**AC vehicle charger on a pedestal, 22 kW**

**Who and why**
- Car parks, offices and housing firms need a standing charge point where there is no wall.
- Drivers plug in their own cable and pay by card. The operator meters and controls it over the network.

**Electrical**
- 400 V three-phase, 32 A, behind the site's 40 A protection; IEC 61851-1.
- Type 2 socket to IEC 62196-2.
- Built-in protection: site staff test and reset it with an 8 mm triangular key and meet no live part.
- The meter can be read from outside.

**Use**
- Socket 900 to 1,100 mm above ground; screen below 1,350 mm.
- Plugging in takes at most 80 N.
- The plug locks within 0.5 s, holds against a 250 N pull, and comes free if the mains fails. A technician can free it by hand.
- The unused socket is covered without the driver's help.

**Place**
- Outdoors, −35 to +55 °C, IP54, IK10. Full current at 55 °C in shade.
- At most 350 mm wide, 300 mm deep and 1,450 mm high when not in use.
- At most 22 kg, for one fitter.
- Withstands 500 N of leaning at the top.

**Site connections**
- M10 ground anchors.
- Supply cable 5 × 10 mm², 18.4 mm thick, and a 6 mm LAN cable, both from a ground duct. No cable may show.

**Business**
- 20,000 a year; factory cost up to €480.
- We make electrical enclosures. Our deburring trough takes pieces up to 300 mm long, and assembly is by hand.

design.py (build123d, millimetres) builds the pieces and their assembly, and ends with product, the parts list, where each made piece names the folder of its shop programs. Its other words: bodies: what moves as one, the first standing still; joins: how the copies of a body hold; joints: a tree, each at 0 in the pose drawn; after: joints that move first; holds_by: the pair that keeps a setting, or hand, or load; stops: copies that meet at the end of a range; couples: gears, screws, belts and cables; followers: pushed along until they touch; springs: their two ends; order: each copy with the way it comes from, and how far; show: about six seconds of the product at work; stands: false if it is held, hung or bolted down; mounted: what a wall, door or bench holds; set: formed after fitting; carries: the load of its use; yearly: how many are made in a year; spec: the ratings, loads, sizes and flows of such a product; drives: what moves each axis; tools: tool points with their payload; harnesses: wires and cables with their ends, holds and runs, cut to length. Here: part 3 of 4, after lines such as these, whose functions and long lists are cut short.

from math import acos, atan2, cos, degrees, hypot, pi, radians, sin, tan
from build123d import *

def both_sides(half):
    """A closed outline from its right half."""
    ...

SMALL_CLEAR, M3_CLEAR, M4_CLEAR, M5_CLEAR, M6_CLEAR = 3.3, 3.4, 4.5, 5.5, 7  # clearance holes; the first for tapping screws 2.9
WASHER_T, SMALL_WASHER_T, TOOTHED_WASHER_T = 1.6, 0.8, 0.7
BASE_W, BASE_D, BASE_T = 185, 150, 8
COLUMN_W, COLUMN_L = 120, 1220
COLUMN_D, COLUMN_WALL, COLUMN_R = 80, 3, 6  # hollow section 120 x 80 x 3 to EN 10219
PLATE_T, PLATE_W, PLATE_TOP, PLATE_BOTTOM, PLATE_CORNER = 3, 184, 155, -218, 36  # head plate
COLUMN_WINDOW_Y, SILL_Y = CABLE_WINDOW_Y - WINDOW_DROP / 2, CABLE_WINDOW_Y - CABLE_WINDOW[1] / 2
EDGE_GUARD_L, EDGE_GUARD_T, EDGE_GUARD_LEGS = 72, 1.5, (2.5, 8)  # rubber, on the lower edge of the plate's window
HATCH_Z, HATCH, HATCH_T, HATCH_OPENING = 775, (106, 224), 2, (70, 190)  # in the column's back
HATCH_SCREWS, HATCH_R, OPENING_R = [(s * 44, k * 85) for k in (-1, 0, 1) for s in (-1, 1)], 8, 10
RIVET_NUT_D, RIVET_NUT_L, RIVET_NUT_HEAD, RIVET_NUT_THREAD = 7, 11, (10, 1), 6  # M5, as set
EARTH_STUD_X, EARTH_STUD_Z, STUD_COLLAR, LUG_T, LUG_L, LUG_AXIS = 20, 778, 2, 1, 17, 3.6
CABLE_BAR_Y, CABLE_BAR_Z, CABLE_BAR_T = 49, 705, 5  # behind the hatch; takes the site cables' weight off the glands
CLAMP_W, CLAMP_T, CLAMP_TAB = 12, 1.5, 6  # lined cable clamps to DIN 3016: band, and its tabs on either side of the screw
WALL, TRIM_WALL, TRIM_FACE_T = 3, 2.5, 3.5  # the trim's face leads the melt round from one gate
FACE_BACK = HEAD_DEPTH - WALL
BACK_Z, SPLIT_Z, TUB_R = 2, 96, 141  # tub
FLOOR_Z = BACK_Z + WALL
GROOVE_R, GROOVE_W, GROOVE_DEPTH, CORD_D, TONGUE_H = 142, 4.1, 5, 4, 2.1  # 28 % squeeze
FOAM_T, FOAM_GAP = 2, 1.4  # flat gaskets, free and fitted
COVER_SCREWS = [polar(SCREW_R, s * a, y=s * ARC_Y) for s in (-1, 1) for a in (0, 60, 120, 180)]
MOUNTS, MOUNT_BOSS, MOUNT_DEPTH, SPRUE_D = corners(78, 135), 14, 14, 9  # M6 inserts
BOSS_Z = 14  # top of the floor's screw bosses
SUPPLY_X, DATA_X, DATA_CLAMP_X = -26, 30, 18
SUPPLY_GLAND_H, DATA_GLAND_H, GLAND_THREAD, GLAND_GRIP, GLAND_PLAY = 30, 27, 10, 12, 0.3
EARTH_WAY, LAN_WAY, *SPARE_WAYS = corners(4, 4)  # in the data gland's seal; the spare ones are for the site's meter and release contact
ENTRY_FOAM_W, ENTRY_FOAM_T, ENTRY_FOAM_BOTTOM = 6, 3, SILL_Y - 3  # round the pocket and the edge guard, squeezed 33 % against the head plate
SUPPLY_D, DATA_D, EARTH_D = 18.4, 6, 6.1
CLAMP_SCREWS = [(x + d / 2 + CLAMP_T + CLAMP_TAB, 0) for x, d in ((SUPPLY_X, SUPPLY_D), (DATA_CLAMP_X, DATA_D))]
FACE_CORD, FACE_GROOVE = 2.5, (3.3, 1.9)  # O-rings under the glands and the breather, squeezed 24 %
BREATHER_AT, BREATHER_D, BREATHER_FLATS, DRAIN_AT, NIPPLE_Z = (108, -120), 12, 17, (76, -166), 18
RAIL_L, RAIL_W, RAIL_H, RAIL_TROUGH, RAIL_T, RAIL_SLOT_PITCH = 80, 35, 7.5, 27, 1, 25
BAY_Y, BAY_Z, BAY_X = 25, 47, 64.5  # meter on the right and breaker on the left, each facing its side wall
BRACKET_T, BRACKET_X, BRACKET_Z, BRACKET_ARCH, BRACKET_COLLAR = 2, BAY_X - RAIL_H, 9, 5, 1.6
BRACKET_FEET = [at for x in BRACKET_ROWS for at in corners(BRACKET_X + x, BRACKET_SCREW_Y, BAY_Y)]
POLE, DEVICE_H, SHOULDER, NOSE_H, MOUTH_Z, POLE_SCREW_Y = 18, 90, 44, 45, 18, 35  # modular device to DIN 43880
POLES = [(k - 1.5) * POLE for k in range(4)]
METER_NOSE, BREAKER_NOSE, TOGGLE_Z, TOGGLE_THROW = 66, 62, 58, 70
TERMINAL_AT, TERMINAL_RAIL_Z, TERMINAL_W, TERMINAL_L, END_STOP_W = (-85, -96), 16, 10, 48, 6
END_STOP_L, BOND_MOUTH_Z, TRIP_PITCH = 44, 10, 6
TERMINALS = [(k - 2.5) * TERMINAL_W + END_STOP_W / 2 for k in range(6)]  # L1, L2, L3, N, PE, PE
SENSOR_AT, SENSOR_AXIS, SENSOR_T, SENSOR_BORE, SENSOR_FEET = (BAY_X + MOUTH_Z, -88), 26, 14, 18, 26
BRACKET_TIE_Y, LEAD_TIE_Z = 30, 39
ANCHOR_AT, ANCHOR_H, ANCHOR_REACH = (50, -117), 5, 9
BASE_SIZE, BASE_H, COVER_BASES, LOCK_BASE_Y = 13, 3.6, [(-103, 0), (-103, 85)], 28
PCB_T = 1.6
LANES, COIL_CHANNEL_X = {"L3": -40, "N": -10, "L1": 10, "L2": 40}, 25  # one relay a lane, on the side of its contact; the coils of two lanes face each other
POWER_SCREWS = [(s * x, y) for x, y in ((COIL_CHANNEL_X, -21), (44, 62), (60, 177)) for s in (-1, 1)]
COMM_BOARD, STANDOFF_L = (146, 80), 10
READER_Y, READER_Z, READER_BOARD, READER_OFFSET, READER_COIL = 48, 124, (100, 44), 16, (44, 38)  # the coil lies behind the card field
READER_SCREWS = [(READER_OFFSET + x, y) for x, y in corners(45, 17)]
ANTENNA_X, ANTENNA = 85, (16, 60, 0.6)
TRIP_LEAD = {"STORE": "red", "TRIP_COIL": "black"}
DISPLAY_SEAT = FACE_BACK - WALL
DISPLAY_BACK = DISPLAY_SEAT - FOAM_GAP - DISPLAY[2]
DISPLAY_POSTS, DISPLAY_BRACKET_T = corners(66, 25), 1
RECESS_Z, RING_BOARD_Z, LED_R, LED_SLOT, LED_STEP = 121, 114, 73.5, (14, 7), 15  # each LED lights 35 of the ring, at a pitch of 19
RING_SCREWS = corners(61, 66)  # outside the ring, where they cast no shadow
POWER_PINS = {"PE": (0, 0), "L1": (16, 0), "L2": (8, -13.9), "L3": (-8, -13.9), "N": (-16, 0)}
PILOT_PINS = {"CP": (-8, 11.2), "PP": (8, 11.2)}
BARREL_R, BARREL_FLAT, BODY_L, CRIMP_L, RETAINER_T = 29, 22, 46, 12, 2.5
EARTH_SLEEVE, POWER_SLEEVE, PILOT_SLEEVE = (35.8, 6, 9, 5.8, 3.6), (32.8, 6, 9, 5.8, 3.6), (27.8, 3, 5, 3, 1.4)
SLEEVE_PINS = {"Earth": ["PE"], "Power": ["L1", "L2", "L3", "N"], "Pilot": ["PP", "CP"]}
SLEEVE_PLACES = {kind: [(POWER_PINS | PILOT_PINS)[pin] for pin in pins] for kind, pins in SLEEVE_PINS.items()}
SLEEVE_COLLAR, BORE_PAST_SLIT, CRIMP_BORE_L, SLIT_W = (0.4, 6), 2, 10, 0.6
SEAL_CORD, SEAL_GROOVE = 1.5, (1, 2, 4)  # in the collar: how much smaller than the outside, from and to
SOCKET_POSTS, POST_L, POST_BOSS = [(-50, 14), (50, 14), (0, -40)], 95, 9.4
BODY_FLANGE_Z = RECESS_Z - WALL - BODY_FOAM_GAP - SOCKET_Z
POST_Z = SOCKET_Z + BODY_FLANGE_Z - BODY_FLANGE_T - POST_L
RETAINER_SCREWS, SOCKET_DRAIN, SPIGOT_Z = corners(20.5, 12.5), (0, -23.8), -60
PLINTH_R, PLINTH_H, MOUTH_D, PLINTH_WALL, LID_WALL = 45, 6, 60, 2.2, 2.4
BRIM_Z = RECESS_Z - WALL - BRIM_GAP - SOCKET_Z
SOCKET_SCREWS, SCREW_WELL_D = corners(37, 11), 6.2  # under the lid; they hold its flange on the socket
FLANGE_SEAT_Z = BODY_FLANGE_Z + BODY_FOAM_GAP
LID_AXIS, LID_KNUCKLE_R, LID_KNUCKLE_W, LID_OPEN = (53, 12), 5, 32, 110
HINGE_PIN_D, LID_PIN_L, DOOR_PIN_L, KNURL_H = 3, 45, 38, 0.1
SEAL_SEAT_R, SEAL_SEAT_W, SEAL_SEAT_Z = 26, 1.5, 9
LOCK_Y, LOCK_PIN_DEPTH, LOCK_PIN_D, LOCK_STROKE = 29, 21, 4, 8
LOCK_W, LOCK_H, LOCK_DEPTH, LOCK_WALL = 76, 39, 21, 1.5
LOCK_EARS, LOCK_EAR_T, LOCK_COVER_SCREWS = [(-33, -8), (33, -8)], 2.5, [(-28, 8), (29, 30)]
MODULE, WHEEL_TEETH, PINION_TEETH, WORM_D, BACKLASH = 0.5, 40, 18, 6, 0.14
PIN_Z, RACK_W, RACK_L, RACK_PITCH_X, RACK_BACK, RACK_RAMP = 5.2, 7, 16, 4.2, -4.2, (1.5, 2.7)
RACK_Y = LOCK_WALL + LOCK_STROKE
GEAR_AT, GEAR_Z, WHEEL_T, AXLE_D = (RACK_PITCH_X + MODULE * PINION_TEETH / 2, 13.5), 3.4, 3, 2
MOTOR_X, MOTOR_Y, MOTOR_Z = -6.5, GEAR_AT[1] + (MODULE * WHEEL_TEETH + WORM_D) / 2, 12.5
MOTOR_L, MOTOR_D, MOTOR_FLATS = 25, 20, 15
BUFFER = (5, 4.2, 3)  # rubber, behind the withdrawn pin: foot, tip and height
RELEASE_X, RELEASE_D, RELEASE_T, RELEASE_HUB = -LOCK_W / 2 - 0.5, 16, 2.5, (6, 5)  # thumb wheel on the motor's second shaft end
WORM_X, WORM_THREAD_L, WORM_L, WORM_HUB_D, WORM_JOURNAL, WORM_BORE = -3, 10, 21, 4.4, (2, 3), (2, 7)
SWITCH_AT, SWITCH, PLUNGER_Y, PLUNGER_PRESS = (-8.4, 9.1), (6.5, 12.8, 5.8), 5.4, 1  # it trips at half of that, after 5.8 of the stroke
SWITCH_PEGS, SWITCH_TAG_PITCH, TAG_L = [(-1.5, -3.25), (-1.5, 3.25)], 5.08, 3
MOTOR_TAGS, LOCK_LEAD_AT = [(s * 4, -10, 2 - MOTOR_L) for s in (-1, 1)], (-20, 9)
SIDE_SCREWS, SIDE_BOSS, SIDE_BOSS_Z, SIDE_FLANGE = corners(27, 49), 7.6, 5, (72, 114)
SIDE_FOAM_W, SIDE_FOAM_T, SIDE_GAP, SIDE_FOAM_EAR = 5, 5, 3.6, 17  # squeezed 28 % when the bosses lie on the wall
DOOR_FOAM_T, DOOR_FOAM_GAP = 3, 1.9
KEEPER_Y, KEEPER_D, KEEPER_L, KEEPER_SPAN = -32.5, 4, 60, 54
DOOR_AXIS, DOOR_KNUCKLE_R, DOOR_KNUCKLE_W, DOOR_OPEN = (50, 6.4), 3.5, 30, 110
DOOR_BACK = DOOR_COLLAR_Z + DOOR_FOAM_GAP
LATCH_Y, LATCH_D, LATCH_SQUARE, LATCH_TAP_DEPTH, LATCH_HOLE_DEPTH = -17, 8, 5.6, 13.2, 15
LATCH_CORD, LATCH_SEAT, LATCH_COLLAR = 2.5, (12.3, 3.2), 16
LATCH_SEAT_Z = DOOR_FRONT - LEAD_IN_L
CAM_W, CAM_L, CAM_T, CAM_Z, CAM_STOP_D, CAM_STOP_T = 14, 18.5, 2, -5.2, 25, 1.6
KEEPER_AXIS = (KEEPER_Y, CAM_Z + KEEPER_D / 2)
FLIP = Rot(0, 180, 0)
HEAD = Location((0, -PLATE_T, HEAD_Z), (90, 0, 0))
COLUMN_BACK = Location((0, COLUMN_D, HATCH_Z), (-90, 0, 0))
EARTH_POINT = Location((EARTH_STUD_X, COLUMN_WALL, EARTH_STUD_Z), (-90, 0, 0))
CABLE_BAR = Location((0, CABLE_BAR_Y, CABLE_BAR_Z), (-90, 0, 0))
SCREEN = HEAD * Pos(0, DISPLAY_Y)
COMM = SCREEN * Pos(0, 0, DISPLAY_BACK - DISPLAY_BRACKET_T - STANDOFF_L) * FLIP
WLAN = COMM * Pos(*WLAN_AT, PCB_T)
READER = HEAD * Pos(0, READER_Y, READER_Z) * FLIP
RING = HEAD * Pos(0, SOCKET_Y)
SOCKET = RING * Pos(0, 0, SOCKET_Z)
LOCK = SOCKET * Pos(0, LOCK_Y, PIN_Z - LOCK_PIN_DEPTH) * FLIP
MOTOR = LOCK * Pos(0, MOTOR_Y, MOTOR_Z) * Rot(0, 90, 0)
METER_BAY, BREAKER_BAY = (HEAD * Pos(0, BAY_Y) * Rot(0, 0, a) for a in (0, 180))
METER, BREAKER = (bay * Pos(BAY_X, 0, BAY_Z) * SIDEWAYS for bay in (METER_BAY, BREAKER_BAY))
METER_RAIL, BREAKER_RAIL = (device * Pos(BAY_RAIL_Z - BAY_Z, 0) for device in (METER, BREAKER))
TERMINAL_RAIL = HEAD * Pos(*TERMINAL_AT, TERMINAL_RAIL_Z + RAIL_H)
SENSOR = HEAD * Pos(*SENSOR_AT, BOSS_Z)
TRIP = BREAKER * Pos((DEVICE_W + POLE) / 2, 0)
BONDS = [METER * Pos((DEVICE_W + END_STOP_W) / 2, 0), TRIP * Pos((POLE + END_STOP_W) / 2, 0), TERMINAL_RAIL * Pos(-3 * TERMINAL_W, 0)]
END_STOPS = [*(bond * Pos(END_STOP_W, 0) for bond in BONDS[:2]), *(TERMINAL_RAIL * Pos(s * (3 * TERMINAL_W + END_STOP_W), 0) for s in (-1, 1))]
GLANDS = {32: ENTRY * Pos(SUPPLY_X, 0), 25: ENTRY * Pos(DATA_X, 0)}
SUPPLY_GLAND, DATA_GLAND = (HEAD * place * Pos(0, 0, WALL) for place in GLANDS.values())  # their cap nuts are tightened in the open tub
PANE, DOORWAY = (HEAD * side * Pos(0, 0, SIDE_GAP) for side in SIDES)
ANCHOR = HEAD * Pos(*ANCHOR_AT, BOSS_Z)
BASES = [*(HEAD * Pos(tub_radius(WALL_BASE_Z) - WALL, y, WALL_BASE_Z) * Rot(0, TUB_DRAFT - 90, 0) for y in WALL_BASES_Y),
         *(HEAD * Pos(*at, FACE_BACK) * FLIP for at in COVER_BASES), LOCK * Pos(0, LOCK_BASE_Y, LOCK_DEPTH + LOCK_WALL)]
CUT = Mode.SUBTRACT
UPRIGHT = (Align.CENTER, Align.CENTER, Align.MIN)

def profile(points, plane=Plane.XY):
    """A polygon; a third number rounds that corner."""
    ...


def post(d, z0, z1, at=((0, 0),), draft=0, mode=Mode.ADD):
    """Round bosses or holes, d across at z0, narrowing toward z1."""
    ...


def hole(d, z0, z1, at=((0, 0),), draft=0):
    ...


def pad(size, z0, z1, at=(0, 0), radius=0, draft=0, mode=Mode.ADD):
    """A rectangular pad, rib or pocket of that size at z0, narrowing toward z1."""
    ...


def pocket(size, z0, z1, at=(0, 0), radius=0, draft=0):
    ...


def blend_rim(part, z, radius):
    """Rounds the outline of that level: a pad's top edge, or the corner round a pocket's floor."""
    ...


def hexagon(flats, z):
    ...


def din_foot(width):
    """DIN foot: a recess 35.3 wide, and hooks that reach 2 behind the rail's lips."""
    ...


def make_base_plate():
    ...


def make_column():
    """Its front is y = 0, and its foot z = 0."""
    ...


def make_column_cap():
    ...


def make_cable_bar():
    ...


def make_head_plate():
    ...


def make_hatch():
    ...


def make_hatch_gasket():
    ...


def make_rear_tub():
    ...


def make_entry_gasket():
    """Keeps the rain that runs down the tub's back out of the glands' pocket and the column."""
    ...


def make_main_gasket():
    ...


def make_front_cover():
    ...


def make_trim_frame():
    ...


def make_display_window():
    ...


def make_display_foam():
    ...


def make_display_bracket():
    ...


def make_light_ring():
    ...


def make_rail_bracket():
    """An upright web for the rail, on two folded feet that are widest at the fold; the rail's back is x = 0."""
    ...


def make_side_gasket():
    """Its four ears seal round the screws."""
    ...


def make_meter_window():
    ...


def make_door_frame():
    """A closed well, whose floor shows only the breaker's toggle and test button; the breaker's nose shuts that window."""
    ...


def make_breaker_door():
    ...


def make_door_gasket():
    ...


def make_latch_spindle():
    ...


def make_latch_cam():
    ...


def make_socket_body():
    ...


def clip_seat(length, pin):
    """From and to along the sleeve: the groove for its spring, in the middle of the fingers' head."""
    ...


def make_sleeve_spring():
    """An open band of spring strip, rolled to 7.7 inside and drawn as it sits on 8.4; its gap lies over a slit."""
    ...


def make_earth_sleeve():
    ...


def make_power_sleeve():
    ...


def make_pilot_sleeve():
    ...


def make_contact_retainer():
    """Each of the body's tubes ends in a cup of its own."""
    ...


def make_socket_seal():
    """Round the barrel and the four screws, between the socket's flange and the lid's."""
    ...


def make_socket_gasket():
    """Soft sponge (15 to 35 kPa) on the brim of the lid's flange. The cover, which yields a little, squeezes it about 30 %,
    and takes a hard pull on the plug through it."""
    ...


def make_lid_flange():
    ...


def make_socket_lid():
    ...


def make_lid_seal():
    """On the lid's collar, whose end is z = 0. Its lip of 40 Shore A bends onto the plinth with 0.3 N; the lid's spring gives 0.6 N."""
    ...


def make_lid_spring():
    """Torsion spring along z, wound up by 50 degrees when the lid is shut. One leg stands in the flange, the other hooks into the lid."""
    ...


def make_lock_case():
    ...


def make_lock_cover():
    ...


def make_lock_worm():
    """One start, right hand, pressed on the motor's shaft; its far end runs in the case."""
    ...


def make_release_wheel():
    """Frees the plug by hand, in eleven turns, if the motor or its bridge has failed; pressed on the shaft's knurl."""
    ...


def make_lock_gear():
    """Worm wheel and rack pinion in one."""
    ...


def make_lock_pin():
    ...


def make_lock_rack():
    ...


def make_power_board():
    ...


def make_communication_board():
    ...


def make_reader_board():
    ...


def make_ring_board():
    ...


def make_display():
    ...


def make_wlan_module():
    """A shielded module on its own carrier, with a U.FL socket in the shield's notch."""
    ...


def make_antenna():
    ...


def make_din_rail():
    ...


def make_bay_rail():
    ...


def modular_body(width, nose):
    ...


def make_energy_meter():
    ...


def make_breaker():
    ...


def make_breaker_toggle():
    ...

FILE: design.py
def make_shunt_trip():
    """One module wide; it clips to the breaker's side and works its latch. Its coil has two push-in terminals on top."""
    with BuildPart() as part:
        modular_body(POLE, BREAKER_NOSE)
        pocket((8, 4), BREAKER_NOSE, BREAKER_NOSE - 0.6, (0, 10))  # trip flag
        with Locations((0, DEVICE_H / 2, MOUTH_Z)), GridLocations(TRIP_PITCH, 0, 2, 1):
            Box(3, 16, 3, mode=CUT)
    return part.part


def make_terminal():
    half = [(TERMINAL_L / 2, -5), (TERMINAL_L / 2, 26), (TERMINAL_L / 2 - 8, 30), (TERMINAL_L / 2 - 9, 40)]
    with BuildPart() as part:
        extrude(profile(both_sides(half), Plane.YZ), TERMINAL_W / 2, both=True)
        din_foot(TERMINAL_W)
        hole(6.5, 40, 31, [(0, -9), (0, 9)])
        with Locations(*[(0, s * TERMINAL_L / 2, MOUTH_Z) for s in (-1, 1)]):
            Box(7.5, 24, 8, mode=CUT)
    return part.part


def make_end_stop():
    with BuildPart() as part:
        extrude(profile(both_sides([(END_STOP_L / 2, -5), (END_STOP_L / 2, 16), (14, 28)]), Plane.YZ), END_STOP_W / 2, both=True)
        pocket((END_STOP_W, RAIL_W), 0, -RAIL_T)
        pocket((END_STOP_W, RAIL_W - 4), 0, -RAIL_H)
    return part.part


def make_bonding_terminal():
    """Its metal foot earths the rail; a wire pushes in at each end."""
    with BuildPart() as part:
        add(make_end_stop())
        with Locations(*[(0, s * END_STOP_L / 2, BOND_MOUTH_Z) for s in (-1, 1)]):
            Box(4.8, 24, 5, mode=CUT)
    return part.part


def make_leakage_sensor():
    feet = [(s * SENSOR_FEET, 0) for s in (-1, 1)]
    with BuildPart() as part:
        with BuildSketch(Plane.XZ):
            Rectangle(34, SENSOR_AXIS, align=(Align.CENTER, Align.MIN))
            with Locations((0, SENSOR_AXIS)):
                Circle(20)
                Circle(SENSOR_BORE / 2, mode=CUT)
        extrude(amount=SENSOR_T / 2, both=True)
        pad((2 * SENSOR_FEET + 10, SENSOR_T), 0, 2, radius=3)
        hole(SMALL_CLEAR, 0, 2, feet)
    return part.part


def make_tie_anchor():
    """Screwed down at the origin; the tie passes under its bridge, along y."""
    with BuildPart() as part:
        pad((2 * ANCHOR_REACH + 1, 9.5), 0, 2, (ANCHOR_REACH / 2, 0), 3)
        pad((8.5, 5), 2, ANCHOR_H, (ANCHOR_REACH, 0), 1)
        pocket((5.4, 5), 0, ANCHOR_H - 1.4, (ANCHOR_REACH, 0))
        hole(SMALL_CLEAR, 0, 2)
    return part.part


def make_tie_base():
    """Self-adhesive; the tie passes under its bridge, along x."""
    with BuildPart() as part:
        pad((BASE_SIZE, BASE_SIZE), 0, 1.2, radius=1.5)
        pad((4, 7), 1.2, BASE_H, radius=0.8)
        pocket((4, 4), 1.2, BASE_H - 1)
    return part.part


def gland(thread, flats, height, ways):
    """Metric cable gland, pitch 1.5; the shoulder is z = 0."""
    with BuildPart() as part:
        post(thread, -GLAND_THREAD, height - 6)
        post(flats + 6, 0, 3)
        extrude(hexagon(flats, 0), 6)
        extrude(hexagon(flats, 8), height - 14)
        post(flats - 1, height - 6, height)
        fillet(part.edges().group_by(Axis.Z)[-1], 4.5)
        for d, at in ways:
            hole(d, -GLAND_THREAD, height, [at])
        hole(thread - 6, -GLAND_THREAD, height - GLAND_GRIP)
        add(bush(thread, thread + 2 * FACE_GROOVE[0], 0, FACE_GROOVE[1]), mode=CUT)
    return part.part


def nut(thread, flats, height):
    with BuildPart() as part:
        extrude(hexagon(flats, 0), height)
        hole(thread, 0, height)
    return part.part


def make_supply_gland():
    return gland(32, 36, SUPPLY_GLAND_H, [(SUPPLY_D, (0, 0))])


def make_data_gland():
    """Its seal has four ways; pins stop the spare ones."""
    with BuildPart() as part:
        add(gland(25, 29, DATA_GLAND_H, [(EARTH_D, EARTH_WAY), (DATA_D, LAN_WAY)]))
        post(DATA_D, DATA_GLAND_H, DATA_GLAND_H + 2, SPARE_WAYS)
    return part.part


def cable_clamp(d):
    """A band round the cable, whose two tabs the screw draws together on z = 0."""
    outside = d / 2 + CLAMP_T
    with BuildPart() as part:
        with BuildSketch(Plane.XZ):
            Rectangle(outside + 2 * CLAMP_TAB, CLAMP_T, align=Align.MIN)
            with Locations((0, outside)):
                Circle(outside)
                Circle(d / 2, mode=CUT)
        extrude(amount=CLAMP_W / 2, both=True)
        fillet(part.edges().filter_by(Axis.Z).group_by(Axis.X)[-1], 4)
        hole(M5_CLEAR, 0, CLAMP_T, [(outside + CLAMP_TAB, 0)])
    return part.part


def make_supply_clamp():
    return cable_clamp(SUPPLY_D)


def make_data_clamp():
    return cable_clamp(DATA_D)


def make_edge_guard():
    """A channel along x; the plate's edge is y = 0, and its front z = 0."""
    t, (front, back) = EDGE_GUARD_T, EDGE_GUARD_LEGS
    section = [(0, 0), (-front, 0), (-front, t, 1), (t, t, t), (t, -PLATE_T - t, t), (-back, -PLATE_T - t, 1), (-back, -PLATE_T), (0, -PLATE_T)]
    with BuildPart() as part:
        extrude(profile(section, Plane.YZ), EDGE_GUARD_L / 2, both=True)
    return part.part


def make_breather():
    """Screw-in vent: air passes the bore, a membrane, and six windows under the cap. The shoulder is z = 0."""
    bore, membrane, cap, height = 7, 4, 6, 8
    with BuildPart() as part:
        post(BREATHER_D, -GLAND_THREAD, 0)
        post(BREATHER_FLATS + 4, 0, 3)
        extrude(hexagon(BREATHER_FLATS, 0), cap + 0.5)
        post(BREATHER_FLATS - 1, cap, height)
        blend_rim(part, height, 1)
        hole(bore, -GLAND_THREAD, membrane - 0.3)
        hole(bore + 4, membrane, cap)
        with Locations((0, 0, membrane)), PolarLocations(BREATHER_FLATS / 2, 6):
            Box(8, 4, cap - membrane, align=UPRIGHT, mode=CUT)
        add(bush(BREATHER_D, BREATHER_D + 2 * FACE_GROOVE[0], 0, FACE_GROOVE[1]), mode=CUT)
    return part.part


def make_lock_motor_case():
    with BuildPart() as part:
        with BuildSketch():
            Circle(MOTOR_D / 2)
            Rectangle(MOTOR_FLATS, MOTOR_D, mode=Mode.INTERSECT)
        extrude(amount=-MOTOR_L)
        post(10, -MOTOR_L, -MOTOR_L - 2)
        post(6, 0, 1.6)
        hole(2.05, 1.6, -MOTOR_L - 2)
        with Locations(*MOTOR_TAGS):
            Box(2, 2 * TAG_L, 0.3)  # solder tags
    return part.part


def make_lock_motor_shaft():
    back = RELEASE_X - RELEASE_HUB[1] - MOTOR_X
    with BuildPart() as part:
        post(2, back, 9.5)
        for start, end in ((4, 9), (back + 0.5, back + 4.5)):  # straight knurls for the worm and the release wheel
            post(2.05, start, end)
    return part.part


def make_lock_switch():
    with BuildPart() as part:
        pad(SWITCH[:2], 0, SWITCH[2])
        hole(2, 0, SWITCH[2], SWITCH_PEGS)
        with Locations(*[(-(SWITCH[0] + TAG_L) / 2, k * SWITCH_TAG_PITCH, SWITCH[2] / 2) for k in (-1, 0, 1)]):
            Box(TAG_L, 0.4, 0.9)  # solder tags
        with Locations((SWITCH[0] / 2, PLUNGER_Y - SWITCH_AT[1], SWITCH[2] / 2)):
            Box(6, 1.7, 3.1, mode=CUT)
    return part.part


def make_lock_switch_plunger():
    """Its rounded tip is x = 0."""
    with BuildPart() as part:
        with BuildSketch():
            with Locations((-1.9, 0)):
                SlotOverall(3.8, 1.6)
        extrude(amount=1.5, both=True)
    return part.part


# ---------------------------------------------------------------- Standard parts

def button_screw(d, length, security=False):
    """ISO 7380; a security screw has a six-lobed recess round a pin."""
    head, height, key = {3: (5.7, 1.65, 2), 4: (7.6, 2.2, 2.5), 5: (9.5, 2.75, 3), 6: (10.5, 3.3, 4)}[d]
    with BuildPart() as part:
        with BuildSketch(Plane.XZ):
            with BuildLine():
                rim, crown = (head / 2, 0.15 * height), (0.2 * head, height)
                Polyline(crown, (0, height), (0, -length), (0.4 * d, -length), (d / 2, 0.1 * d - length), (d / 2, 0), (head / 2, 0), rim)
                RadiusArc(crown, rim, 0.6 * head)
            make_face()
        revolve()
        if security:
            with BuildSketch(Plane.XY.offset(0.4 * height)):
                Circle(d / 2)
                with PolarLocations(0.55 * d, 6):
                    Circle(0.2 * d, mode=CUT)
                Circle(0.15 * d, mode=CUT)
            extrude(amount=height, mode=CUT)
        else:
            extrude(hexagon(key, 0.4 * height), height, mode=CUT)
    return part.part


def pan_screw(d, length, head, height, tip=0.8, point=0.12):
    """Cross-recessed pan head; tip and point are the end's diameter and length, in diameters."""
    section = [(0, -length), (tip * d / 2, -length), (d / 2, point * d - length), (d / 2, 0), (head / 2, 0), (head / 2, height, 0.5 * height), (0, height)]
    with BuildPart() as part:
        revolve(profile(section, Plane.XZ))
        for size in ((d, 0.25 * d), (0.25 * d, d)):
            pocket(size, height, 0.4 * height)
    return part.part


def tapping_screw(d, length):
    return pan_screw(d, length, 1.9 * d, 0.83 * d, 0.2, 0.8)


def bush(bore, outside, z0, z1):
    with BuildPart() as part:
        post(outside, z0, z1)
        hole(bore, z0, z1)
    return part.part


def dowel(d, length):
    with BuildPart() as part:
        post(d, 0, length)
        chamfer(part.edges().filter_by(GeomType.CIRCLE), d / 10)
    return part.part


def hinge_pin(length, d=HINGE_PIN_D):
    """Its last 3 mm have a straight knurl, whose ridges bite into the plastic."""
    with BuildPart() as part:
        add(dowel(d, length))
        with BuildSketch(Plane.XY.offset(length - 0.5)):
            with PolarLocations(d / 2 - KNURL_H, 12):
                RegularPolygon(2 * KNURL_H, 4)
        extrude(amount=-3)
    return part.part


def o_ring(bore, cord):
    with BuildPart() as part:
        Torus((bore + cord) / 2, cord / 2)
    return part.part


def face_seal(bore):
    """An O-ring in a groove behind z = 0."""
    return Pos(0, 0, -FACE_GROOVE[1] / 2) * o_ring(bore, FACE_CORD)


def make_hatch_rivet_nut():
    """As set: its shank has bulged behind the column's wall."""
    head, height = RIVET_NUT_HEAD
    with BuildPart() as part:
        post(head - 0.5, -COLUMN_WALL, -COLUMN_WALL - 1.4)
        blend_rim(part, -COLUMN_WALL - 1.4, 0.7)
        post(RIVET_NUT_D, 0, -RIVET_NUT_L)
        post(head, 0, height)
        hole(5, height, -RIVET_NUT_L)
        hole(5.8, height, RIVET_NUT_THREAD - RIVET_NUT_L)
    return part.part


def spacer(d, flats, length):
    with BuildPart() as part:
        extrude(hexagon(flats, 0), length)
        post(d, 0, -6)
        hole(d, length, length - 7)
    return part.part


def make_standoff():
    return spacer(3, 5.5, STANDOFF_L)


def make_socket_post():
    return spacer(4, 8, POST_L)


def make_lock_buffer():
    foot, tip, height = BUFFER
    with BuildPart() as part:
        Cone(tip / 2, foot / 2, height, align=(Align.CENTER, Align.CENTER, Align.MAX))
    return part.part


def make_toothed_washer():
    with BuildPart() as part:
        with BuildSketch():
            Circle(11 / 2)
            Circle(6.4 / 2, mode=CUT)
            with PolarLocations(11 / 2, 8):
                Rectangle(2.4, 1.4, mode=CUT)
        extrude(amount=TOOTHED_WASHER_T)
    return part.part


def make_earth_lug():
    """Lug M6 for 10 mm2; its barrel points to -y."""
    with BuildPart() as part:
        post(12, 0, LUG_T)
        pad((5, LUG_L), 0, LUG_T, (0, -LUG_L / 2))
        with Locations((0, 4 - LUG_L, LUG_AXIS)):
            Cylinder(LUG_AXIS - 0.1, 8, rotation=(90, 0, 0))
            Cylinder(2.25, 8, rotation=(90, 0, 0), mode=CUT)
        hole(6.4, 0, LUG_T)
    return part.part


def make_earth_stud():
    with BuildPart() as part:
        post(14, 0, STUD_COLLAR)
        post(6, 0, 16)
    return part.part


def on(frame, points, z=0, turn=Location()):
    """Places at points of a module's frame."""
    return [frame * Pos(x, y, z) * turn for x, y in points]


if __name__ == "__main__":
    small_screw, large_screw = tapping_screw(2.9, 9.5), tapping_screw(4, 10)
    m3x6, m4x6, m4x8, m4x12 = pan_screw(3, 6, 5.6, 2.4), button_screw(4, 6), button_screw(4, 8), button_screw(4, 12)
    m5x8, m5x16, m6x16 = button_screw(5, 8), button_screw(5, 16), button_screw(6, 16)
    insert_m3, insert_m4, insert_m6, washer_m6 = bush(3, 4, 0, -6), bush(4, 5, 0, -6), bush(6, 7, 0, -12), bush(6.4, 12, 0, WASHER_T)
    rail, bracket, terminal, standoff, clip = make_bay_rail(), make_rail_bracket(), make_terminal(), make_standoff(), make_sleeve_spring()
    rail_slots = [(s * RAIL_SLOT_PITCH, 0) for s in (-1, 1)]
    latch = DOORWAY * Pos(0, LATCH_Y)
    assembly = Compound(children=[
        Pos(0, COLUMN_D / 2, 0) * make_base_plate(),  # Base plate-1
        Pos(0, 0, BASE_T) * make_column(),  # Column-1
        CABLE_BAR * make_cable_bar(),  # Cable bar-1
        CABLE_BAR * Pos(SUPPLY_X, 0, CABLE_BAR_T) * make_supply_clamp(),  # Supply clamp-1
        CABLE_BAR * Pos(DATA_CLAMP_X, 0, CABLE_BAR_T) * make_data_clamp(),  # Data clamp-1
        *[p * m5x8 for p in on(CABLE_BAR, CLAMP_SCREWS, CABLE_BAR_T + CLAMP_T)],  # Clamp screw
        Pos(0, COLUMN_D / 2, BASE_T + COLUMN_L) * make_column_cap(),  # Column cap-1
        HEAD * Pos(0, 0, -PLATE_T) * make_head_plate(),  # Head plate-1
        HEAD * Pos(0, SILL_Y) * make_edge_guard(),  # Edge guard-1
        EARTH_POINT * make_earth_stud(),  # Earth stud-1
        EARTH_POINT * Pos(0, 0, STUD_COLLAR) * make_earth_lug(),  # Earth lug-1
        EARTH_POINT * Pos(0, 0, STUD_COLLAR + LUG_T) * washer_m6,  # Earth washer-1
        EARTH_POINT * Pos(0, 0, STUD_COLLAR + LUG_T + WASHER_T) * make_toothed_washer(),  # Toothed lock washer-1
        EARTH_POINT * Pos(0, 0, STUD_COLLAR + LUG_T + WASHER_T + TOOTHED_WASHER_T) * nut(6, 10, 5.2),  # Earth nut-1
        *[p * rivet_nut for rivet_nut in [make_hatch_rivet_nut()] for p in on(COLUMN_BACK, HATCH_SCREWS)],  # Hatch rivet nut
        COLUMN_BACK * make_hatch_gasket(),  # Hatch gasket-1
        COLUMN_BACK * Pos(0, 0, RIVET_NUT_HEAD[1]) * make_hatch(),  # Hatch-1
        *[p * m5x16 for p in on(COLUMN_BACK, HATCH_SCREWS, RIVET_NUT_HEAD[1] + HATCH_T)],  # Hatch screw
        *[p * washer_m6 for p in on(HEAD, MOUNTS, -PLATE_T, FLIP)],  # Mounting washer
        *[p * m6x16 for p in on(HEAD, MOUNTS, -PLATE_T - WASHER_T, FLIP)],  # Mounting screw

        HEAD * make_rear_tub(),  # Rear tub-1
        *[p * insert_m6 for p in on(HEAD, MOUNTS, 0, FLIP)],  # Mounting insert
        *[p * insert_m4 for p in on(HEAD, COVER_SCREWS, SPLIT_Z)],  # Cover insert
        HEAD * Pos(0, 0, SPLIT_Z - GROOVE_DEPTH) * make_main_gasket(),  # Main gasket-1
        HEAD * Pos(0, 0, BACK_Z - ENTRY_FOAM_T) * make_entry_gasket(),  # Entry gasket-1
        SUPPLY_GLAND * make_supply_gland(),  # Supply gland-1
        DATA_GLAND * make_data_gland(),  # Data gland-1
        SUPPLY_GLAND * FLIP * face_seal(32),  # Supply gland seal-1
        DATA_GLAND * FLIP * face_seal(25),  # Data gland seal-1
        HEAD * GLANDS[32] * FLIP * nut(32, 41, 6),  # Supply gland nut-1

        HEAD * GLANDS[25] * FLIP * nut(25, 34, 6),  # Data gland nut-1
        HEAD * Pos(*BREATHER_AT, BACK_Z) * FLIP * make_breather(),  # Breather vent-1
        HEAD * Pos(*BREATHER_AT, BACK_Z) * face_seal(BREATHER_D),  # Breather seal-1
        HEAD * Pos(*BREATHER_AT, FLOOR_Z) * nut(BREATHER_D, BREATHER_FLATS, 5),  # Breather nut-1
        *[p * insert_m3 for side in (PANE, DOORWAY) for p in on(side, SIDE_SCREWS, -SIDE_GAP, FLIP)],  # Side insert
        *[side * Pos(0, 0, -SIDE_GAP) * gasket for gasket in [make_side_gasket()] for side in (PANE, DOORWAY)],  # Side gasket
        *[p * screw for screw in [button_screw(3, 8)] for side in (PANE, DOORWAY) for p in on(side, SIDE_SCREWS, -SIDE_GAP - WALL, FLIP)],  # Side screw
        PANE * make_meter_window(),  # Meter window-1

        DOORWAY * make_door_frame(),  # Door frame-1
        DOORWAY * make_breaker_door(),  # Breaker door-1
        DOORWAY * Pos(0, 0, DOOR_BACK - DOOR_FOAM_T) * make_door_gasket(),  # Door gasket-1
        DOORWAY * Pos(-DOOR_PIN_L / 2, *DOOR_AXIS) * Rot(0, 90, 0) * hinge_pin(DOOR_PIN_L),  # Door pin-1
        DOORWAY * Pos(-KEEPER_L / 2, *KEEPER_AXIS) * Rot(0, 90, 0) * hinge_pin(KEEPER_L, KEEPER_D),  # Keeper pin-1
        latch * make_latch_spindle(),  # Latch spindle-1
        latch * Pos(0, 0, LATCH_SEAT_Z - LATCH_SEAT[1] / 2) * o_ring(LATCH_D, LATCH_CORD),  # Latch seal-1
        latch * Pos(0, 0, CAM_Z - CAM_T) * make_latch_cam(),  # Latch cam-1
        latch * Pos(0, 0, CAM_Z - CAM_T) * FLIP * m4x12,  # Latch screw-1

        *[bay * Pos(BRACKET_X, 0, BRACKET_Z) * bracket for bay in (METER_BAY, BREAKER_BAY)],  # Rail bracket
        *[p * insert_m4 for p in on(HEAD, BRACKET_FEET, BRACKET_Z)],  # Bracket insert
        *[p * m4x8 for p in on(HEAD, BRACKET_FEET, BRACKET_Z + BRACKET_T)],  # Bracket screw
        TERMINAL_RAIL * make_din_rail(),  # DIN rail-1
        *[p * rail for p in (METER_RAIL, BREAKER_RAIL)],  # Bay rail
        *[p * m4x6 for frame in (METER_RAIL, BREAKER_RAIL) for p in on(frame, rail_slots, RAIL_T - RAIL_H)],  # Rail screw
        *[p * large_screw for p in on(TERMINAL_RAIL, rail_slots, RAIL_T - RAIL_H)],  # Terminal rail screw
        METER * make_energy_meter(),  # Energy meter-1
        BREAKER * make_breaker(),  # Breaker-1
        BREAKER * Pos(0, 0, TOGGLE_Z) * make_breaker_toggle(),  # Breaker toggle-1
        TRIP * make_shunt_trip(),  # Shunt trip-1
        *[TERMINAL_RAIL * Pos(x, 0) * terminal for x in TERMINALS[:3]],  # Line terminal
        TERMINAL_RAIL * Pos(TERMINALS[3], 0) * terminal,  # Neutral terminal-1
        *[TERMINAL_RAIL * Pos(x, 0) * terminal for x in TERMINALS[4:]],  # Earth terminal
        *[p * bond for bond in [make_bonding_terminal()] for p in BONDS],  # Bonding terminal
        *[p * stop for stop in [make_end_stop()] for p in END_STOPS],  # End stop
        HEAD * Pos(0, 0, BOSS_Z) * make_power_board(),  # Power board-1
        *[p * small_screw for p in on(HEAD, POWER_SCREWS, BOSS_Z + PCB_T)],  # Power board screw
        SENSOR * make_leakage_sensor(),  # Leakage sensor-1
        *[SENSOR * Pos(s * SENSOR_FEET, 0, 2) * small_screw for s in (-1, 1)],  # Sensor screw
        ANCHOR * make_tie_anchor(),  # Tie anchor-1
        ANCHOR * Pos(0, 0, 2) * small_screw,  # Anchor screw-1
        *[p * base for base in [make_tie_base()] for p in BASES],  # Tie base

        HEAD * make_front_cover(),  # Front cover-1
        *[p * screw for screw in [button_screw(4, 12, security=True)] for p in on(HEAD, COVER_SCREWS, SPLIT_Z + WALL)],  # Cover screw
        HEAD * make_trim_frame(),  # Trim frame-1
        SCREEN * Pos(0, 0, FACE_BACK) * make_display_window(),  # Display window-1
        SCREEN * Pos(0, 0, DISPLAY_SEAT - FOAM_T) * make_display_foam(),  # Display foam-1
        SCREEN * Pos(0, 0, DISPLAY_BACK) * make_display(),  # Display-1
        SCREEN * Pos(0, 0, DISPLAY_BACK - DISPLAY_BRACKET_T) * make_display_bracket(),  # Display bracket-1
        *[p * insert_m3 for p in on(SCREEN, DISPLAY_POSTS, DISPLAY_BACK, FLIP)],  # Display insert
        *[p * standoff for p in on(SCREEN, DISPLAY_POSTS, DISPLAY_BACK - DISPLAY_BRACKET_T, FLIP)],  # Standoff
        COMM * make_communication_board(),  # Communication board-1
        WLAN * make_wlan_module(),  # WLAN module-1
        *[p * m3x6 for p in on(COMM, DISPLAY_POSTS, PCB_T)],  # Communication board screw
        READER * make_reader_board(),  # Reader board-1
        *[p * small_screw for p in on(READER, READER_SCREWS, PCB_T)],  # Reader screw
        HEAD * Pos(ANTENNA_X, READER_Y, FACE_BACK) * FLIP * make_antenna(),  # WLAN antenna-1
        HEAD * Pos(-ANTENNA_X, READER_Y, FACE_BACK) * FLIP * make_antenna(),  # LTE antenna-1
        RING * Pos(0, 0, RECESS_Z) * make_light_ring(),  # Light ring-1
        RING * Pos(0, 0, RING_BOARD_Z - PCB_T) * make_ring_board(),  # Ring board-1
        *[p * small_screw for p in on(RING, RING_SCREWS, RING_BOARD_Z - PCB_T, FLIP)],  # Ring screw

        SOCKET * make_socket_body(),  # Socket body-1
        *[p * insert_m4 for p in on(RING, SOCKET_POSTS, POST_Z)],  # Post insert
        *[p * pillar for pillar in [make_socket_post()] for p in on(RING, SOCKET_POSTS, POST_Z)],  # Socket post
        *[p * washer for washer in [bush(4.3, 9, 0, SMALL_WASHER_T)] for p in on(SOCKET, SOCKET_POSTS, BODY_FLANGE_Z)],  # Post washer
        *[p * screw for screw in [button_screw(4, 10)] for p in on(SOCKET, SOCKET_POSTS, BODY_FLANGE_Z + SMALL_WASHER_T)],  # Post screw
        SOCKET * Pos(0, 0, BODY_FLANGE_Z) * make_socket_seal(),  # Socket seal-1
        SOCKET * Pos(*POWER_PINS["PE"], -BODY_L) * make_earth_sleeve(),  # Earth sleeve-1
        *[p * sleeve for sleeve in [make_power_sleeve()] for p in on(SOCKET, SLEEVE_PLACES["Power"], -BODY_L)],  # Power sleeve
        *[p * sleeve for sleeve in [make_pilot_sleeve()] for p in on(SOCKET, SLEEVE_PLACES["Pilot"], -BODY_L)],  # Pilot sleeve
        *[p * clip for p in on(SOCKET, SLEEVE_PLACES["Earth"], sum(clip_seat(*EARTH_SLEEVE[:2])) / 2 - BODY_L)],  # Sleeve spring
        *[p * clip for p in on(SOCKET, SLEEVE_PLACES["Power"], sum(clip_seat(*POWER_SLEEVE[:2])) / 2 - BODY_L)],  # Sleeve spring
        *[p * seal for seal in [o_ring(8, SEAL_CORD)] for p in on(SOCKET, POWER_PINS.values(), SLEEVE_COLLAR[1] / 2 - BODY_L)],  # Power sleeve seal
        *[p * seal for seal in [o_ring(4, SEAL_CORD)] for p in on(SOCKET, PILOT_PINS.values(), SLEEVE_COLLAR[1] / 2 - BODY_L)],  # Pilot sleeve seal
        SOCKET * Pos(0, 0, -BODY_L) * make_contact_retainer(),  # Contact retainer-1
        *[p * small_screw for p in on(SOCKET, RETAINER_SCREWS, -BODY_L - RETAINER_T, FLIP)],  # Retainer screw
        SOCKET * Pos(0, 0, BRIM_Z) * make_socket_gasket(),  # Socket gasket-1
        SOCKET * make_lid_flange(),  # Lid flange-1
        *[p * small_screw for p in on(SOCKET, SOCKET_SCREWS, FLANGE_SEAT_Z + PLINTH_WALL)],  # Socket screw
        SOCKET * Pos(0, 0, SEAL_SEAT_Z) * make_lid_seal(),  # Lid seal-1
        SOCKET * make_socket_lid(),  # Socket lid-1
        SOCKET * Plane((0, *LID_AXIS), x_dir=(0, -1, 0), z_dir=(-1, 0, 0)).location * make_lid_spring(),  # Lid spring-1
        SOCKET * Pos(-LID_PIN_L / 2, *LID_AXIS) * Rot(0, 90, 0) * hinge_pin(LID_PIN_L),  # Lid pin-1

        LOCK * make_lock_case(),  # Lock case-1
        LOCK * Pos(0, 0, LOCK_DEPTH) * make_lock_cover(),  # Lock cover-1
        *[p * small_screw for p in on(LOCK, LOCK_COVER_SCREWS, LOCK_DEPTH + LOCK_WALL)],  # Lock cover screw
        *[p * small_screw for p in on(LOCK, LOCK_EARS, LOCK_EAR_T)],  # Lock screw
        MOTOR * Pos(0, 0, MOTOR_X) * make_lock_motor_case(),  # Lock motor case-1
        MOTOR * Pos(0, 0, MOTOR_X) * make_lock_motor_shaft(),  # Lock motor shaft-1
        MOTOR * Pos(0, 0, WORM_X) * make_lock_worm(),  # Lock worm-1
        MOTOR * Pos(0, 0, RELEASE_X - RELEASE_HUB[1]) * make_release_wheel(),  # Release wheel-1
        LOCK * Pos(0, RACK_Y + RACK_L + BUFFER[2], PIN_Z) * Rot(-90, 0, 0) * make_lock_buffer(),  # Lock buffer-1
        LOCK * Pos(*GEAR_AT, 1) * dowel(AXLE_D, LOCK_DEPTH - 1),  # Gear axle-1
        LOCK * Pos(*GEAR_AT, GEAR_Z) * make_lock_gear(),  # Lock gear-1
        LOCK * Pos(0, RACK_Y, PIN_Z) * make_lock_rack(),  # Lock rack-1
        LOCK * Pos(0, RACK_Y, PIN_Z) * make_lock_pin(),  # Lock pin-1
        LOCK * Pos(0, -1, PIN_Z) * Rot(90, 0, 0) * o_ring(LOCK_PIN_D, SEAL_CORD),  # Lock pin seal-1
        LOCK * Pos(*SWITCH_AT, LOCK_WALL) * make_lock_switch(),  # Lock switch-1
        LOCK * Pos(RACK_BACK + PLUNGER_PRESS, PLUNGER_Y, LOCK_WALL + SWITCH[2] / 2) * make_lock_switch_plunger(),  # Lock switch plunger-1
    ])


def spot(frame, x=0, y=0, z=0):
    """A point of a module's frame, in the product's."""
    return [round(v, 3) for v in (frame * Pos(x, y, z)).position]


def way(frame, x=0, y=0, z=0):
    return [round(v, 6) for v in (frame * Pos(x, y, z)).position - frame.position]


def copies(name, last, first=1):
    return [f"{name}-{k}" for k in range(first, last + 1)]


def made(name, material, finish, **more):
    return {name: {"folder": name.lower().replace(" ", "_"), "material": material, "finish": finish, **more}}


def unit(name, material, finish, grams, *threads):
    return {"bought": name, "material": material, "finish": finish, "grams": grams, **({"threads": list(threads)} if threads else {})}


def thread(male, d, pitch, start, end):
    start, end = ([0, 0, p] if isinstance(p, (int, float)) else p for p in (start, end))
    return {"male": male, "d": d, "pitch": pitch, "from": start, "to": end}


def stainless(name):
    return {"bought": name, "material": "stainless steel 304", "finish": "stainless steel"}


def put(names, direction=None, travel=30):
    names = [names] if isinstance(names, str) else names
    return {"put": names, "from": direction, "travel": travel} if direction else {"put": names}


FRONT, REAR, UP, LEFT, RIGHT = [0, -1, 0], [0, 1, 0], [0, 0, 1], [-1, 0, 0], [1, 0, 0]
DOOR_OUT, DOOR_IN, PANE_OUT, PANE_IN = (way(side, z=s) for side in (DOORWAY, PANE) for s in (1, -1))
POWDER, BLACK, GREY, LID_BLACK = "#2e2e2f paint", "#2d2d2e plastic", "#5c5d5f plastic", "#38383a plastic"
BREAKER_NAME = "residual current breaker, type A, 4 pole, 400 V 63 A 30 mA, for 32 A at 75 C"
MOTOR_NAME = "DC motor, size 130, 12 V 1.5 W, 6000 rpm, with two knurled shaft ends and suppression capacitor"
SWITCH_NAME = "subminiature microswitch, 30 V 0.1 A, pretravel 0.5, total travel 1.15"
PINION_TRAVEL = pi * MODULE * PINION_TEETH / 360  # mm of the pin for a degree of the gear

# Supply: 3 x 230/400 V, 32 A, fused at 40 A by the site -> terminals -> breaker -> meter -> leakage sensor -> four relays -> socket.
# If a relay stays shut, the controller opens the breaker by its shunt trip (12 V, 2.2 A for 15 ms, by the Trip lead).
# Earth: site -> earth terminals -> socket, column stud and power board, unswitched, and by the bonding terminals from their rail to both
# other rails and their brackets. The hatch has none: only sheathed cables lie behind it.
# 12 V from the power board's isolated supply, 3.8 A and about 1.9 A at 72 C: relay coils (0.47 A to pull in, 0.12 A to hold), controller
# and pilot (0.05 A), lock motor (0.3 A from a bridge) with its switch by the Socket signals, leakage sensor (5 V) by the Sensor lead, and
# the communication board (0.7 A) by the Ribbon: 0.9 A while charging, 1.5 A at most. That board takes 0.95 W for WLAN and LAN and 2.5 W
# for LTE, and feeds the display (0.8 W), the card reader (3.3 V 0.2 A) and the light ring (5 V 0.4 A).
# Heat: the sealed head sheds 1.47 W a kelvin (0.35 m2 at 4.2 W/m2K). At 32 A the power path loses 22 W and the 12 V side up to 12 W: 23 K.
# From 60 C in its air the controller dims ring and display and lets reader and LTE sleep between calls, which leaves 5.5 W on the 12 V side:
# 19 K, or 74 C at 55 C in the shade. From 75 C, which breaker, meter and display are chosen for, it lowers the current that the pilot offers.
# When the mains fail, a store on the power board keeps its controller up and draws the lock pin out of the plug.
# The power board's J15 and J16 take the site's optional meter and release contact, whose cables come in by the data gland's spare ways
# and are tied to the LAN cable. All wiring is inside
DOWN = [0, 0, -1]
AMPS = 32
LIVE = {"L1": "brown", "L2": "black", "L3": "grey", "N": "blue"}
CORES = {**LIVE, "PE": "green-yellow"}
BLOCKS = [*copies("Line terminal", 3), "Neutral terminal-1", *copies("Earth terminal", 2)]
SLEEVES = {pin: f"{kind} sleeve-{k}" for kind, pins in SLEEVE_PINS.items() for k, pin in enumerate(pins, 1)}
SLEEVE_SPRINGS = dict(zip(SLEEVES, copies("Sleeve spring", 5)))
SLEEVE_SEALS = dict(zip(SLEEVES, copies("Power sleeve seal", 5) + copies("Pilot sleeve seal", 2)))


def at_block(k, side):
    """A ferrule in the lower (-1) or upper (1) mouth of a rail terminal."""
    return {"on": BLOCKS[k], "by": "ferrule", "at": spot(TERMINAL_RAIL, TERMINALS[k], side * TERMINAL_L / 2, MOUTH_Z), "out": [0, 0, side]}


def at_pole(name, k, side):
    """The same on a pole of the meter or the breaker, screwed tight through the opening in the side wall; L1 lies next to the floor."""
    x = (BAY_X + MOUTH_Z) * (-1 if name == "Breaker-1" else 1)
    return {"on": name, "by": "ferrule", "at": spot(HEAD, x, BAY_Y + side * DEVICE_H / 2, BAY_Z + POLES[k]), "out": [0, 0, side]}


def at_bond(k, side):
    """The same, pushed into a bonding terminal."""
    up = round(way(BONDS[k - 1], y=1)[2])
    return {"on": f"Bonding terminal-{k}", "by": "ferrule", "at": spot(BONDS[k - 1], 0, up * side * END_STOP_L / 2, BOND_MOUTH_Z), "out": [0, 0, side]}


def over_board(k):
    """The way of a wire from the breaker to the meter, clear of the power board's parts."""
    half = [(BAY_X + MOUTH_Z, 122 - 8 * k, BAY_Z + POLES[k]), (50, 122 - 8 * k, 64)]
    return [spot(HEAD, -x, y, z) for x, y, z in half] + [spot(HEAD, *p) for p in reversed(half)]


def in_gland(name, frame, height, at=(0, 0)):
    return {"by": name, "at": spot(frame, *at, height - GLAND_GRIP + 2), "along": way(frame, z=1)}


def header(board, ref, **more):
    return {"board": f"{board} board-1", "ref": ref, **more}


def in_sleeve(pin):
    return {"on": SLEEVES[pin], "by": "ferrule", "at": spot(SOCKET, *(POWER_PINS | PILOT_PINS)[pin], -BODY_L - CRIMP_L), "out": REAR, "after": SLEEVES[pin]}


def on_base(k, d):
    return {"tie": f"Tie base-{k}", "at": spot(BASES[k - 1], z=BASE_H + d / 2), "along": way(BASES[k - 1], y=1)}


def in_clamp(name, x, d):
    return {"by": name, "at": spot(CABLE_BAR, x, 0, CABLE_BAR_T + CLAMP_T + d / 2), "along": UP, "after": name}


def on_bracket(side, end, d):
    """Tied through the lower (-1) or upper (1) slots of the left (-1) or right (1) rail bracket."""
    at = spot(HEAD, side * (BRACKET_X - BRACKET_T - d / 2), BAY_Y + end * BRACKET_TIE_Y, BRACKET_Z + LEAD_TIE_Z)
    return {"tie": f"Rail bracket-{1 if side > 0 else 2}", "at": at, "along": UP}


def led(*points):
    """Where the fitter leads a run, in the head's frame."""
    return [spot(HEAD, *point) for point in points]


def pin_to_pin(lead, size, amps):
    return [[net, f"a.{k}", f"b.{k}", size.format(colour), amps if net[0] == "+" or net == "GND" else 0.02] for k, (net, colour) in enumerate(lead.items(), 1)]


def antenna_lead(name, side, plug, length, *points):
    start = {"on": f"{name} antenna-1", "by": "lead", "at": spot(HEAD, side * ANTENNA_X, READER_Y + ANTENNA[1] / 2 - 4, FACE_BACK - 2 * ANTENNA[2]), "out": UP}
    return {"name": f"{name} antenna lead", "after": f"{name} antenna-1", "ends": {"a": start, "b": plug}, "runs": [["a", length, *led(*points), "b"]],
            "cables": [{"kind": "coax", "d": 1.13, "from": "a", "to": "b"}]}


def socket_feed(net, ref):
    """From the socket over a relay to its lane of the power board; the outer lanes pass round the inner ones."""
    x = LANES[net]
    run = [150, *led((x, 5, 64), (2 * x, -48, 46))] if abs(x) < COIL_CHANNEL_X else [180, *led((x, 5, 62), (0.9 * x, -62, 48), (0.6 * x, -90, 44))]
    return {"name": f"Socket feed {net}", "after": "Post screw-1", "ends": {"a": header("Power", ref, out=FRONT, fitted_in_place=True), "b": in_sleeve(net)},
            "runs": [["a", *run, "b"]], "wires": [[f"{net}_OUT", "a.1", "b.1", f"6 mm2 {LIVE[net]} silicone", AMPS]]}


def link(name, net, start, end, length, *points):
    """One power wire between two rail units, bent by hand along the points."""
    return {"name": f"{name} {net}", "after": "Bracket screw-1", "ends": {"a": start, "b": end},
            "runs": [{"via": ["a", length, *points, "b"], "dressed": bool(points)}],
            "wires": [[net, "a.1", "b.1", f"6 mm2 {LIVE[net]} silicone", AMPS]]}


harnesses = [
    {"name": "Supply", "after": "Mounting screw-1",
     "ends": {"site": {"by": "open", "at": [SUPPLY_X, COLUMN_D / 2, BASE_T / 2], "out": UP},
              "strip": {"by": "strip", "at": spot(SUPPLY_GLAND, z=SUPPLY_GLAND_H + 8), "along": way(SUPPLY_GLAND, z=1)},
              **{net: at_block(k, -1) for k, net in enumerate(CORES)}},
     "holds": {"gland": in_gland("Supply gland-1", SUPPLY_GLAND, SUPPLY_GLAND_H), "clamp": in_clamp("Supply clamp-1", SUPPLY_X, SUPPLY_D)},
     "runs": [["site", 702, "clamp", 249, "gland", 18, "strip"],
              *[["strip", length, *led((-58, -118, 78), (-92 + 6 * k, -152, 68)), net] for k, (net, length) in enumerate(zip(CORES, (150, 145, 145, 145, 155)))]],
     "cables": [{"kind": "5x10 cable", "d": SUPPLY_D, "from": "site", "to": "strip",
                 "cores": [[net, net, net, colour, AMPS * (net in LIVE)] for net, colour in CORES.items()]}],
     "wires": [[net, f"strip.{net}", f"{net}.1", f"10 mm2 {colour}", AMPS * (net in LIVE)] for net, colour in CORES.items()]},
    {"name": "Pedestal earth", "after": "Earth lug-1",  # a tail that comes with the head, screwed in before the lid's flange covers its terminal
     "ends": {"stud": {"on": "Earth stud-1", "drawn": "Earth lug-1", "by": "ring M6",
                       "at": spot(EARTH_POINT, 0, -LUG_L, STUD_COLLAR + LUG_AXIS), "out": UP, "row": REAR},
              "block": {**at_block(5, -1), "after": "Bracket screw-1"}},
     "holds": {"gland": in_gland("Data gland-1", DATA_GLAND, DATA_GLAND_H, EARTH_WAY)},
     "runs": [["stud", 153, spot(EARTH_POINT, 2, -58, 14), spot(DATA_GLAND, *EARTH_WAY, -45), "gland", 175, *led((5, -135, 78), (-40, -168, 66)), "block"]],
     "wires": [["PE", "stud.1", "block.1", "10 mm2 green-yellow"]]},
    {"name": "Breaker rail earth", "after": "Bracket screw-1", "ends": {"a": at_bond(3, 1), "b": at_bond(2, -1)},
     "runs": [["a", 130, *led((-108, -38, 70)), "b"]], "wires": [["PE", "a.1", "b.1", "4 mm2 green-yellow"]]},
    {"name": "Meter rail earth", "after": "Bracket screw-1", "ends": {"a": at_bond(2, 1), "b": at_bond(1, 1)},
     "runs": [{"via": ["a", 210, *led((-BAY_X - BOND_MOUTH_Z, 86, 104), (-52, 86, 82), (BAY_X + BOND_MOUTH_Z, 80, 86)), "b"], "dressed": True}], "wires": [["PE", "a.1", "b.1", "4 mm2 green-yellow"]]},
    {"name": "Trip lead", "after": "Bracket screw-1",
     "ends": {"a": {"on": "Shunt trip-1", "by": "ferrule", "at": spot(TRIP, 0, DEVICE_H / 2, MOUTH_Z), "out": UP, "row": FRONT, "pitch": TRIP_PITCH},
              "b": header("Power", "J17")},
     "runs": [{"via": ["a", 100, "b"], "cover": "sleeve"}], "wires": pin_to_pin(TRIP_LEAD, "AWG22 {}", 0.02)},
    *[link("Breaker feed", net, at_block(k, 1), at_pole("Breaker-1", k, -1), (58, 47, 47, 58)[k]) for k, net in enumerate(LIVE)],
    *[link("Meter feed", net, at_pole("Breaker-1", k, 1), at_pole("Energy meter-1", k, 1), (288, 247, 215, 200)[k], *over_board(k))
      for k, net in enumerate(LIVE)],
    {"name": "Board feed", "after": "Anchor screw-1",  # all four through the leakage sensor
     "ends": {**{f"meter {net}": at_pole("Energy meter-1", k, -1) for k, net in enumerate(LIVE)},
              **{net: header("Power", f"J{k}", out=DOWN) for k, net in enumerate(LANES, 1)}},
     "holds": {"gather": {"at": spot(SENSOR, 0, SENSOR_T, SENSOR_AXIS), "along": DOWN},
               "tie": {"tie": "Tie anchor-1", "at": spot(ANCHOR, ANCHOR_REACH, 0, ANCHOR_H + 6.7), "along": LEFT}},
     "runs": [*[[f"meter {net}", length, "gather"] for net, length in zip(LIVE, (56, 51, 54, 64))],
              ["gather", 62, spot(SENSOR, 0, -SENSOR_T / 2, SENSOR_AXIS), "tie"],
              *[["tie", length, net] for net, length in zip(LANES, (140, 115, 100, 86))]],
     "wires": [[net, f"meter {net}.1", f"{net}.1", f"6 mm2 {colour} silicone", AMPS] for net, colour in LIVE.items()]},
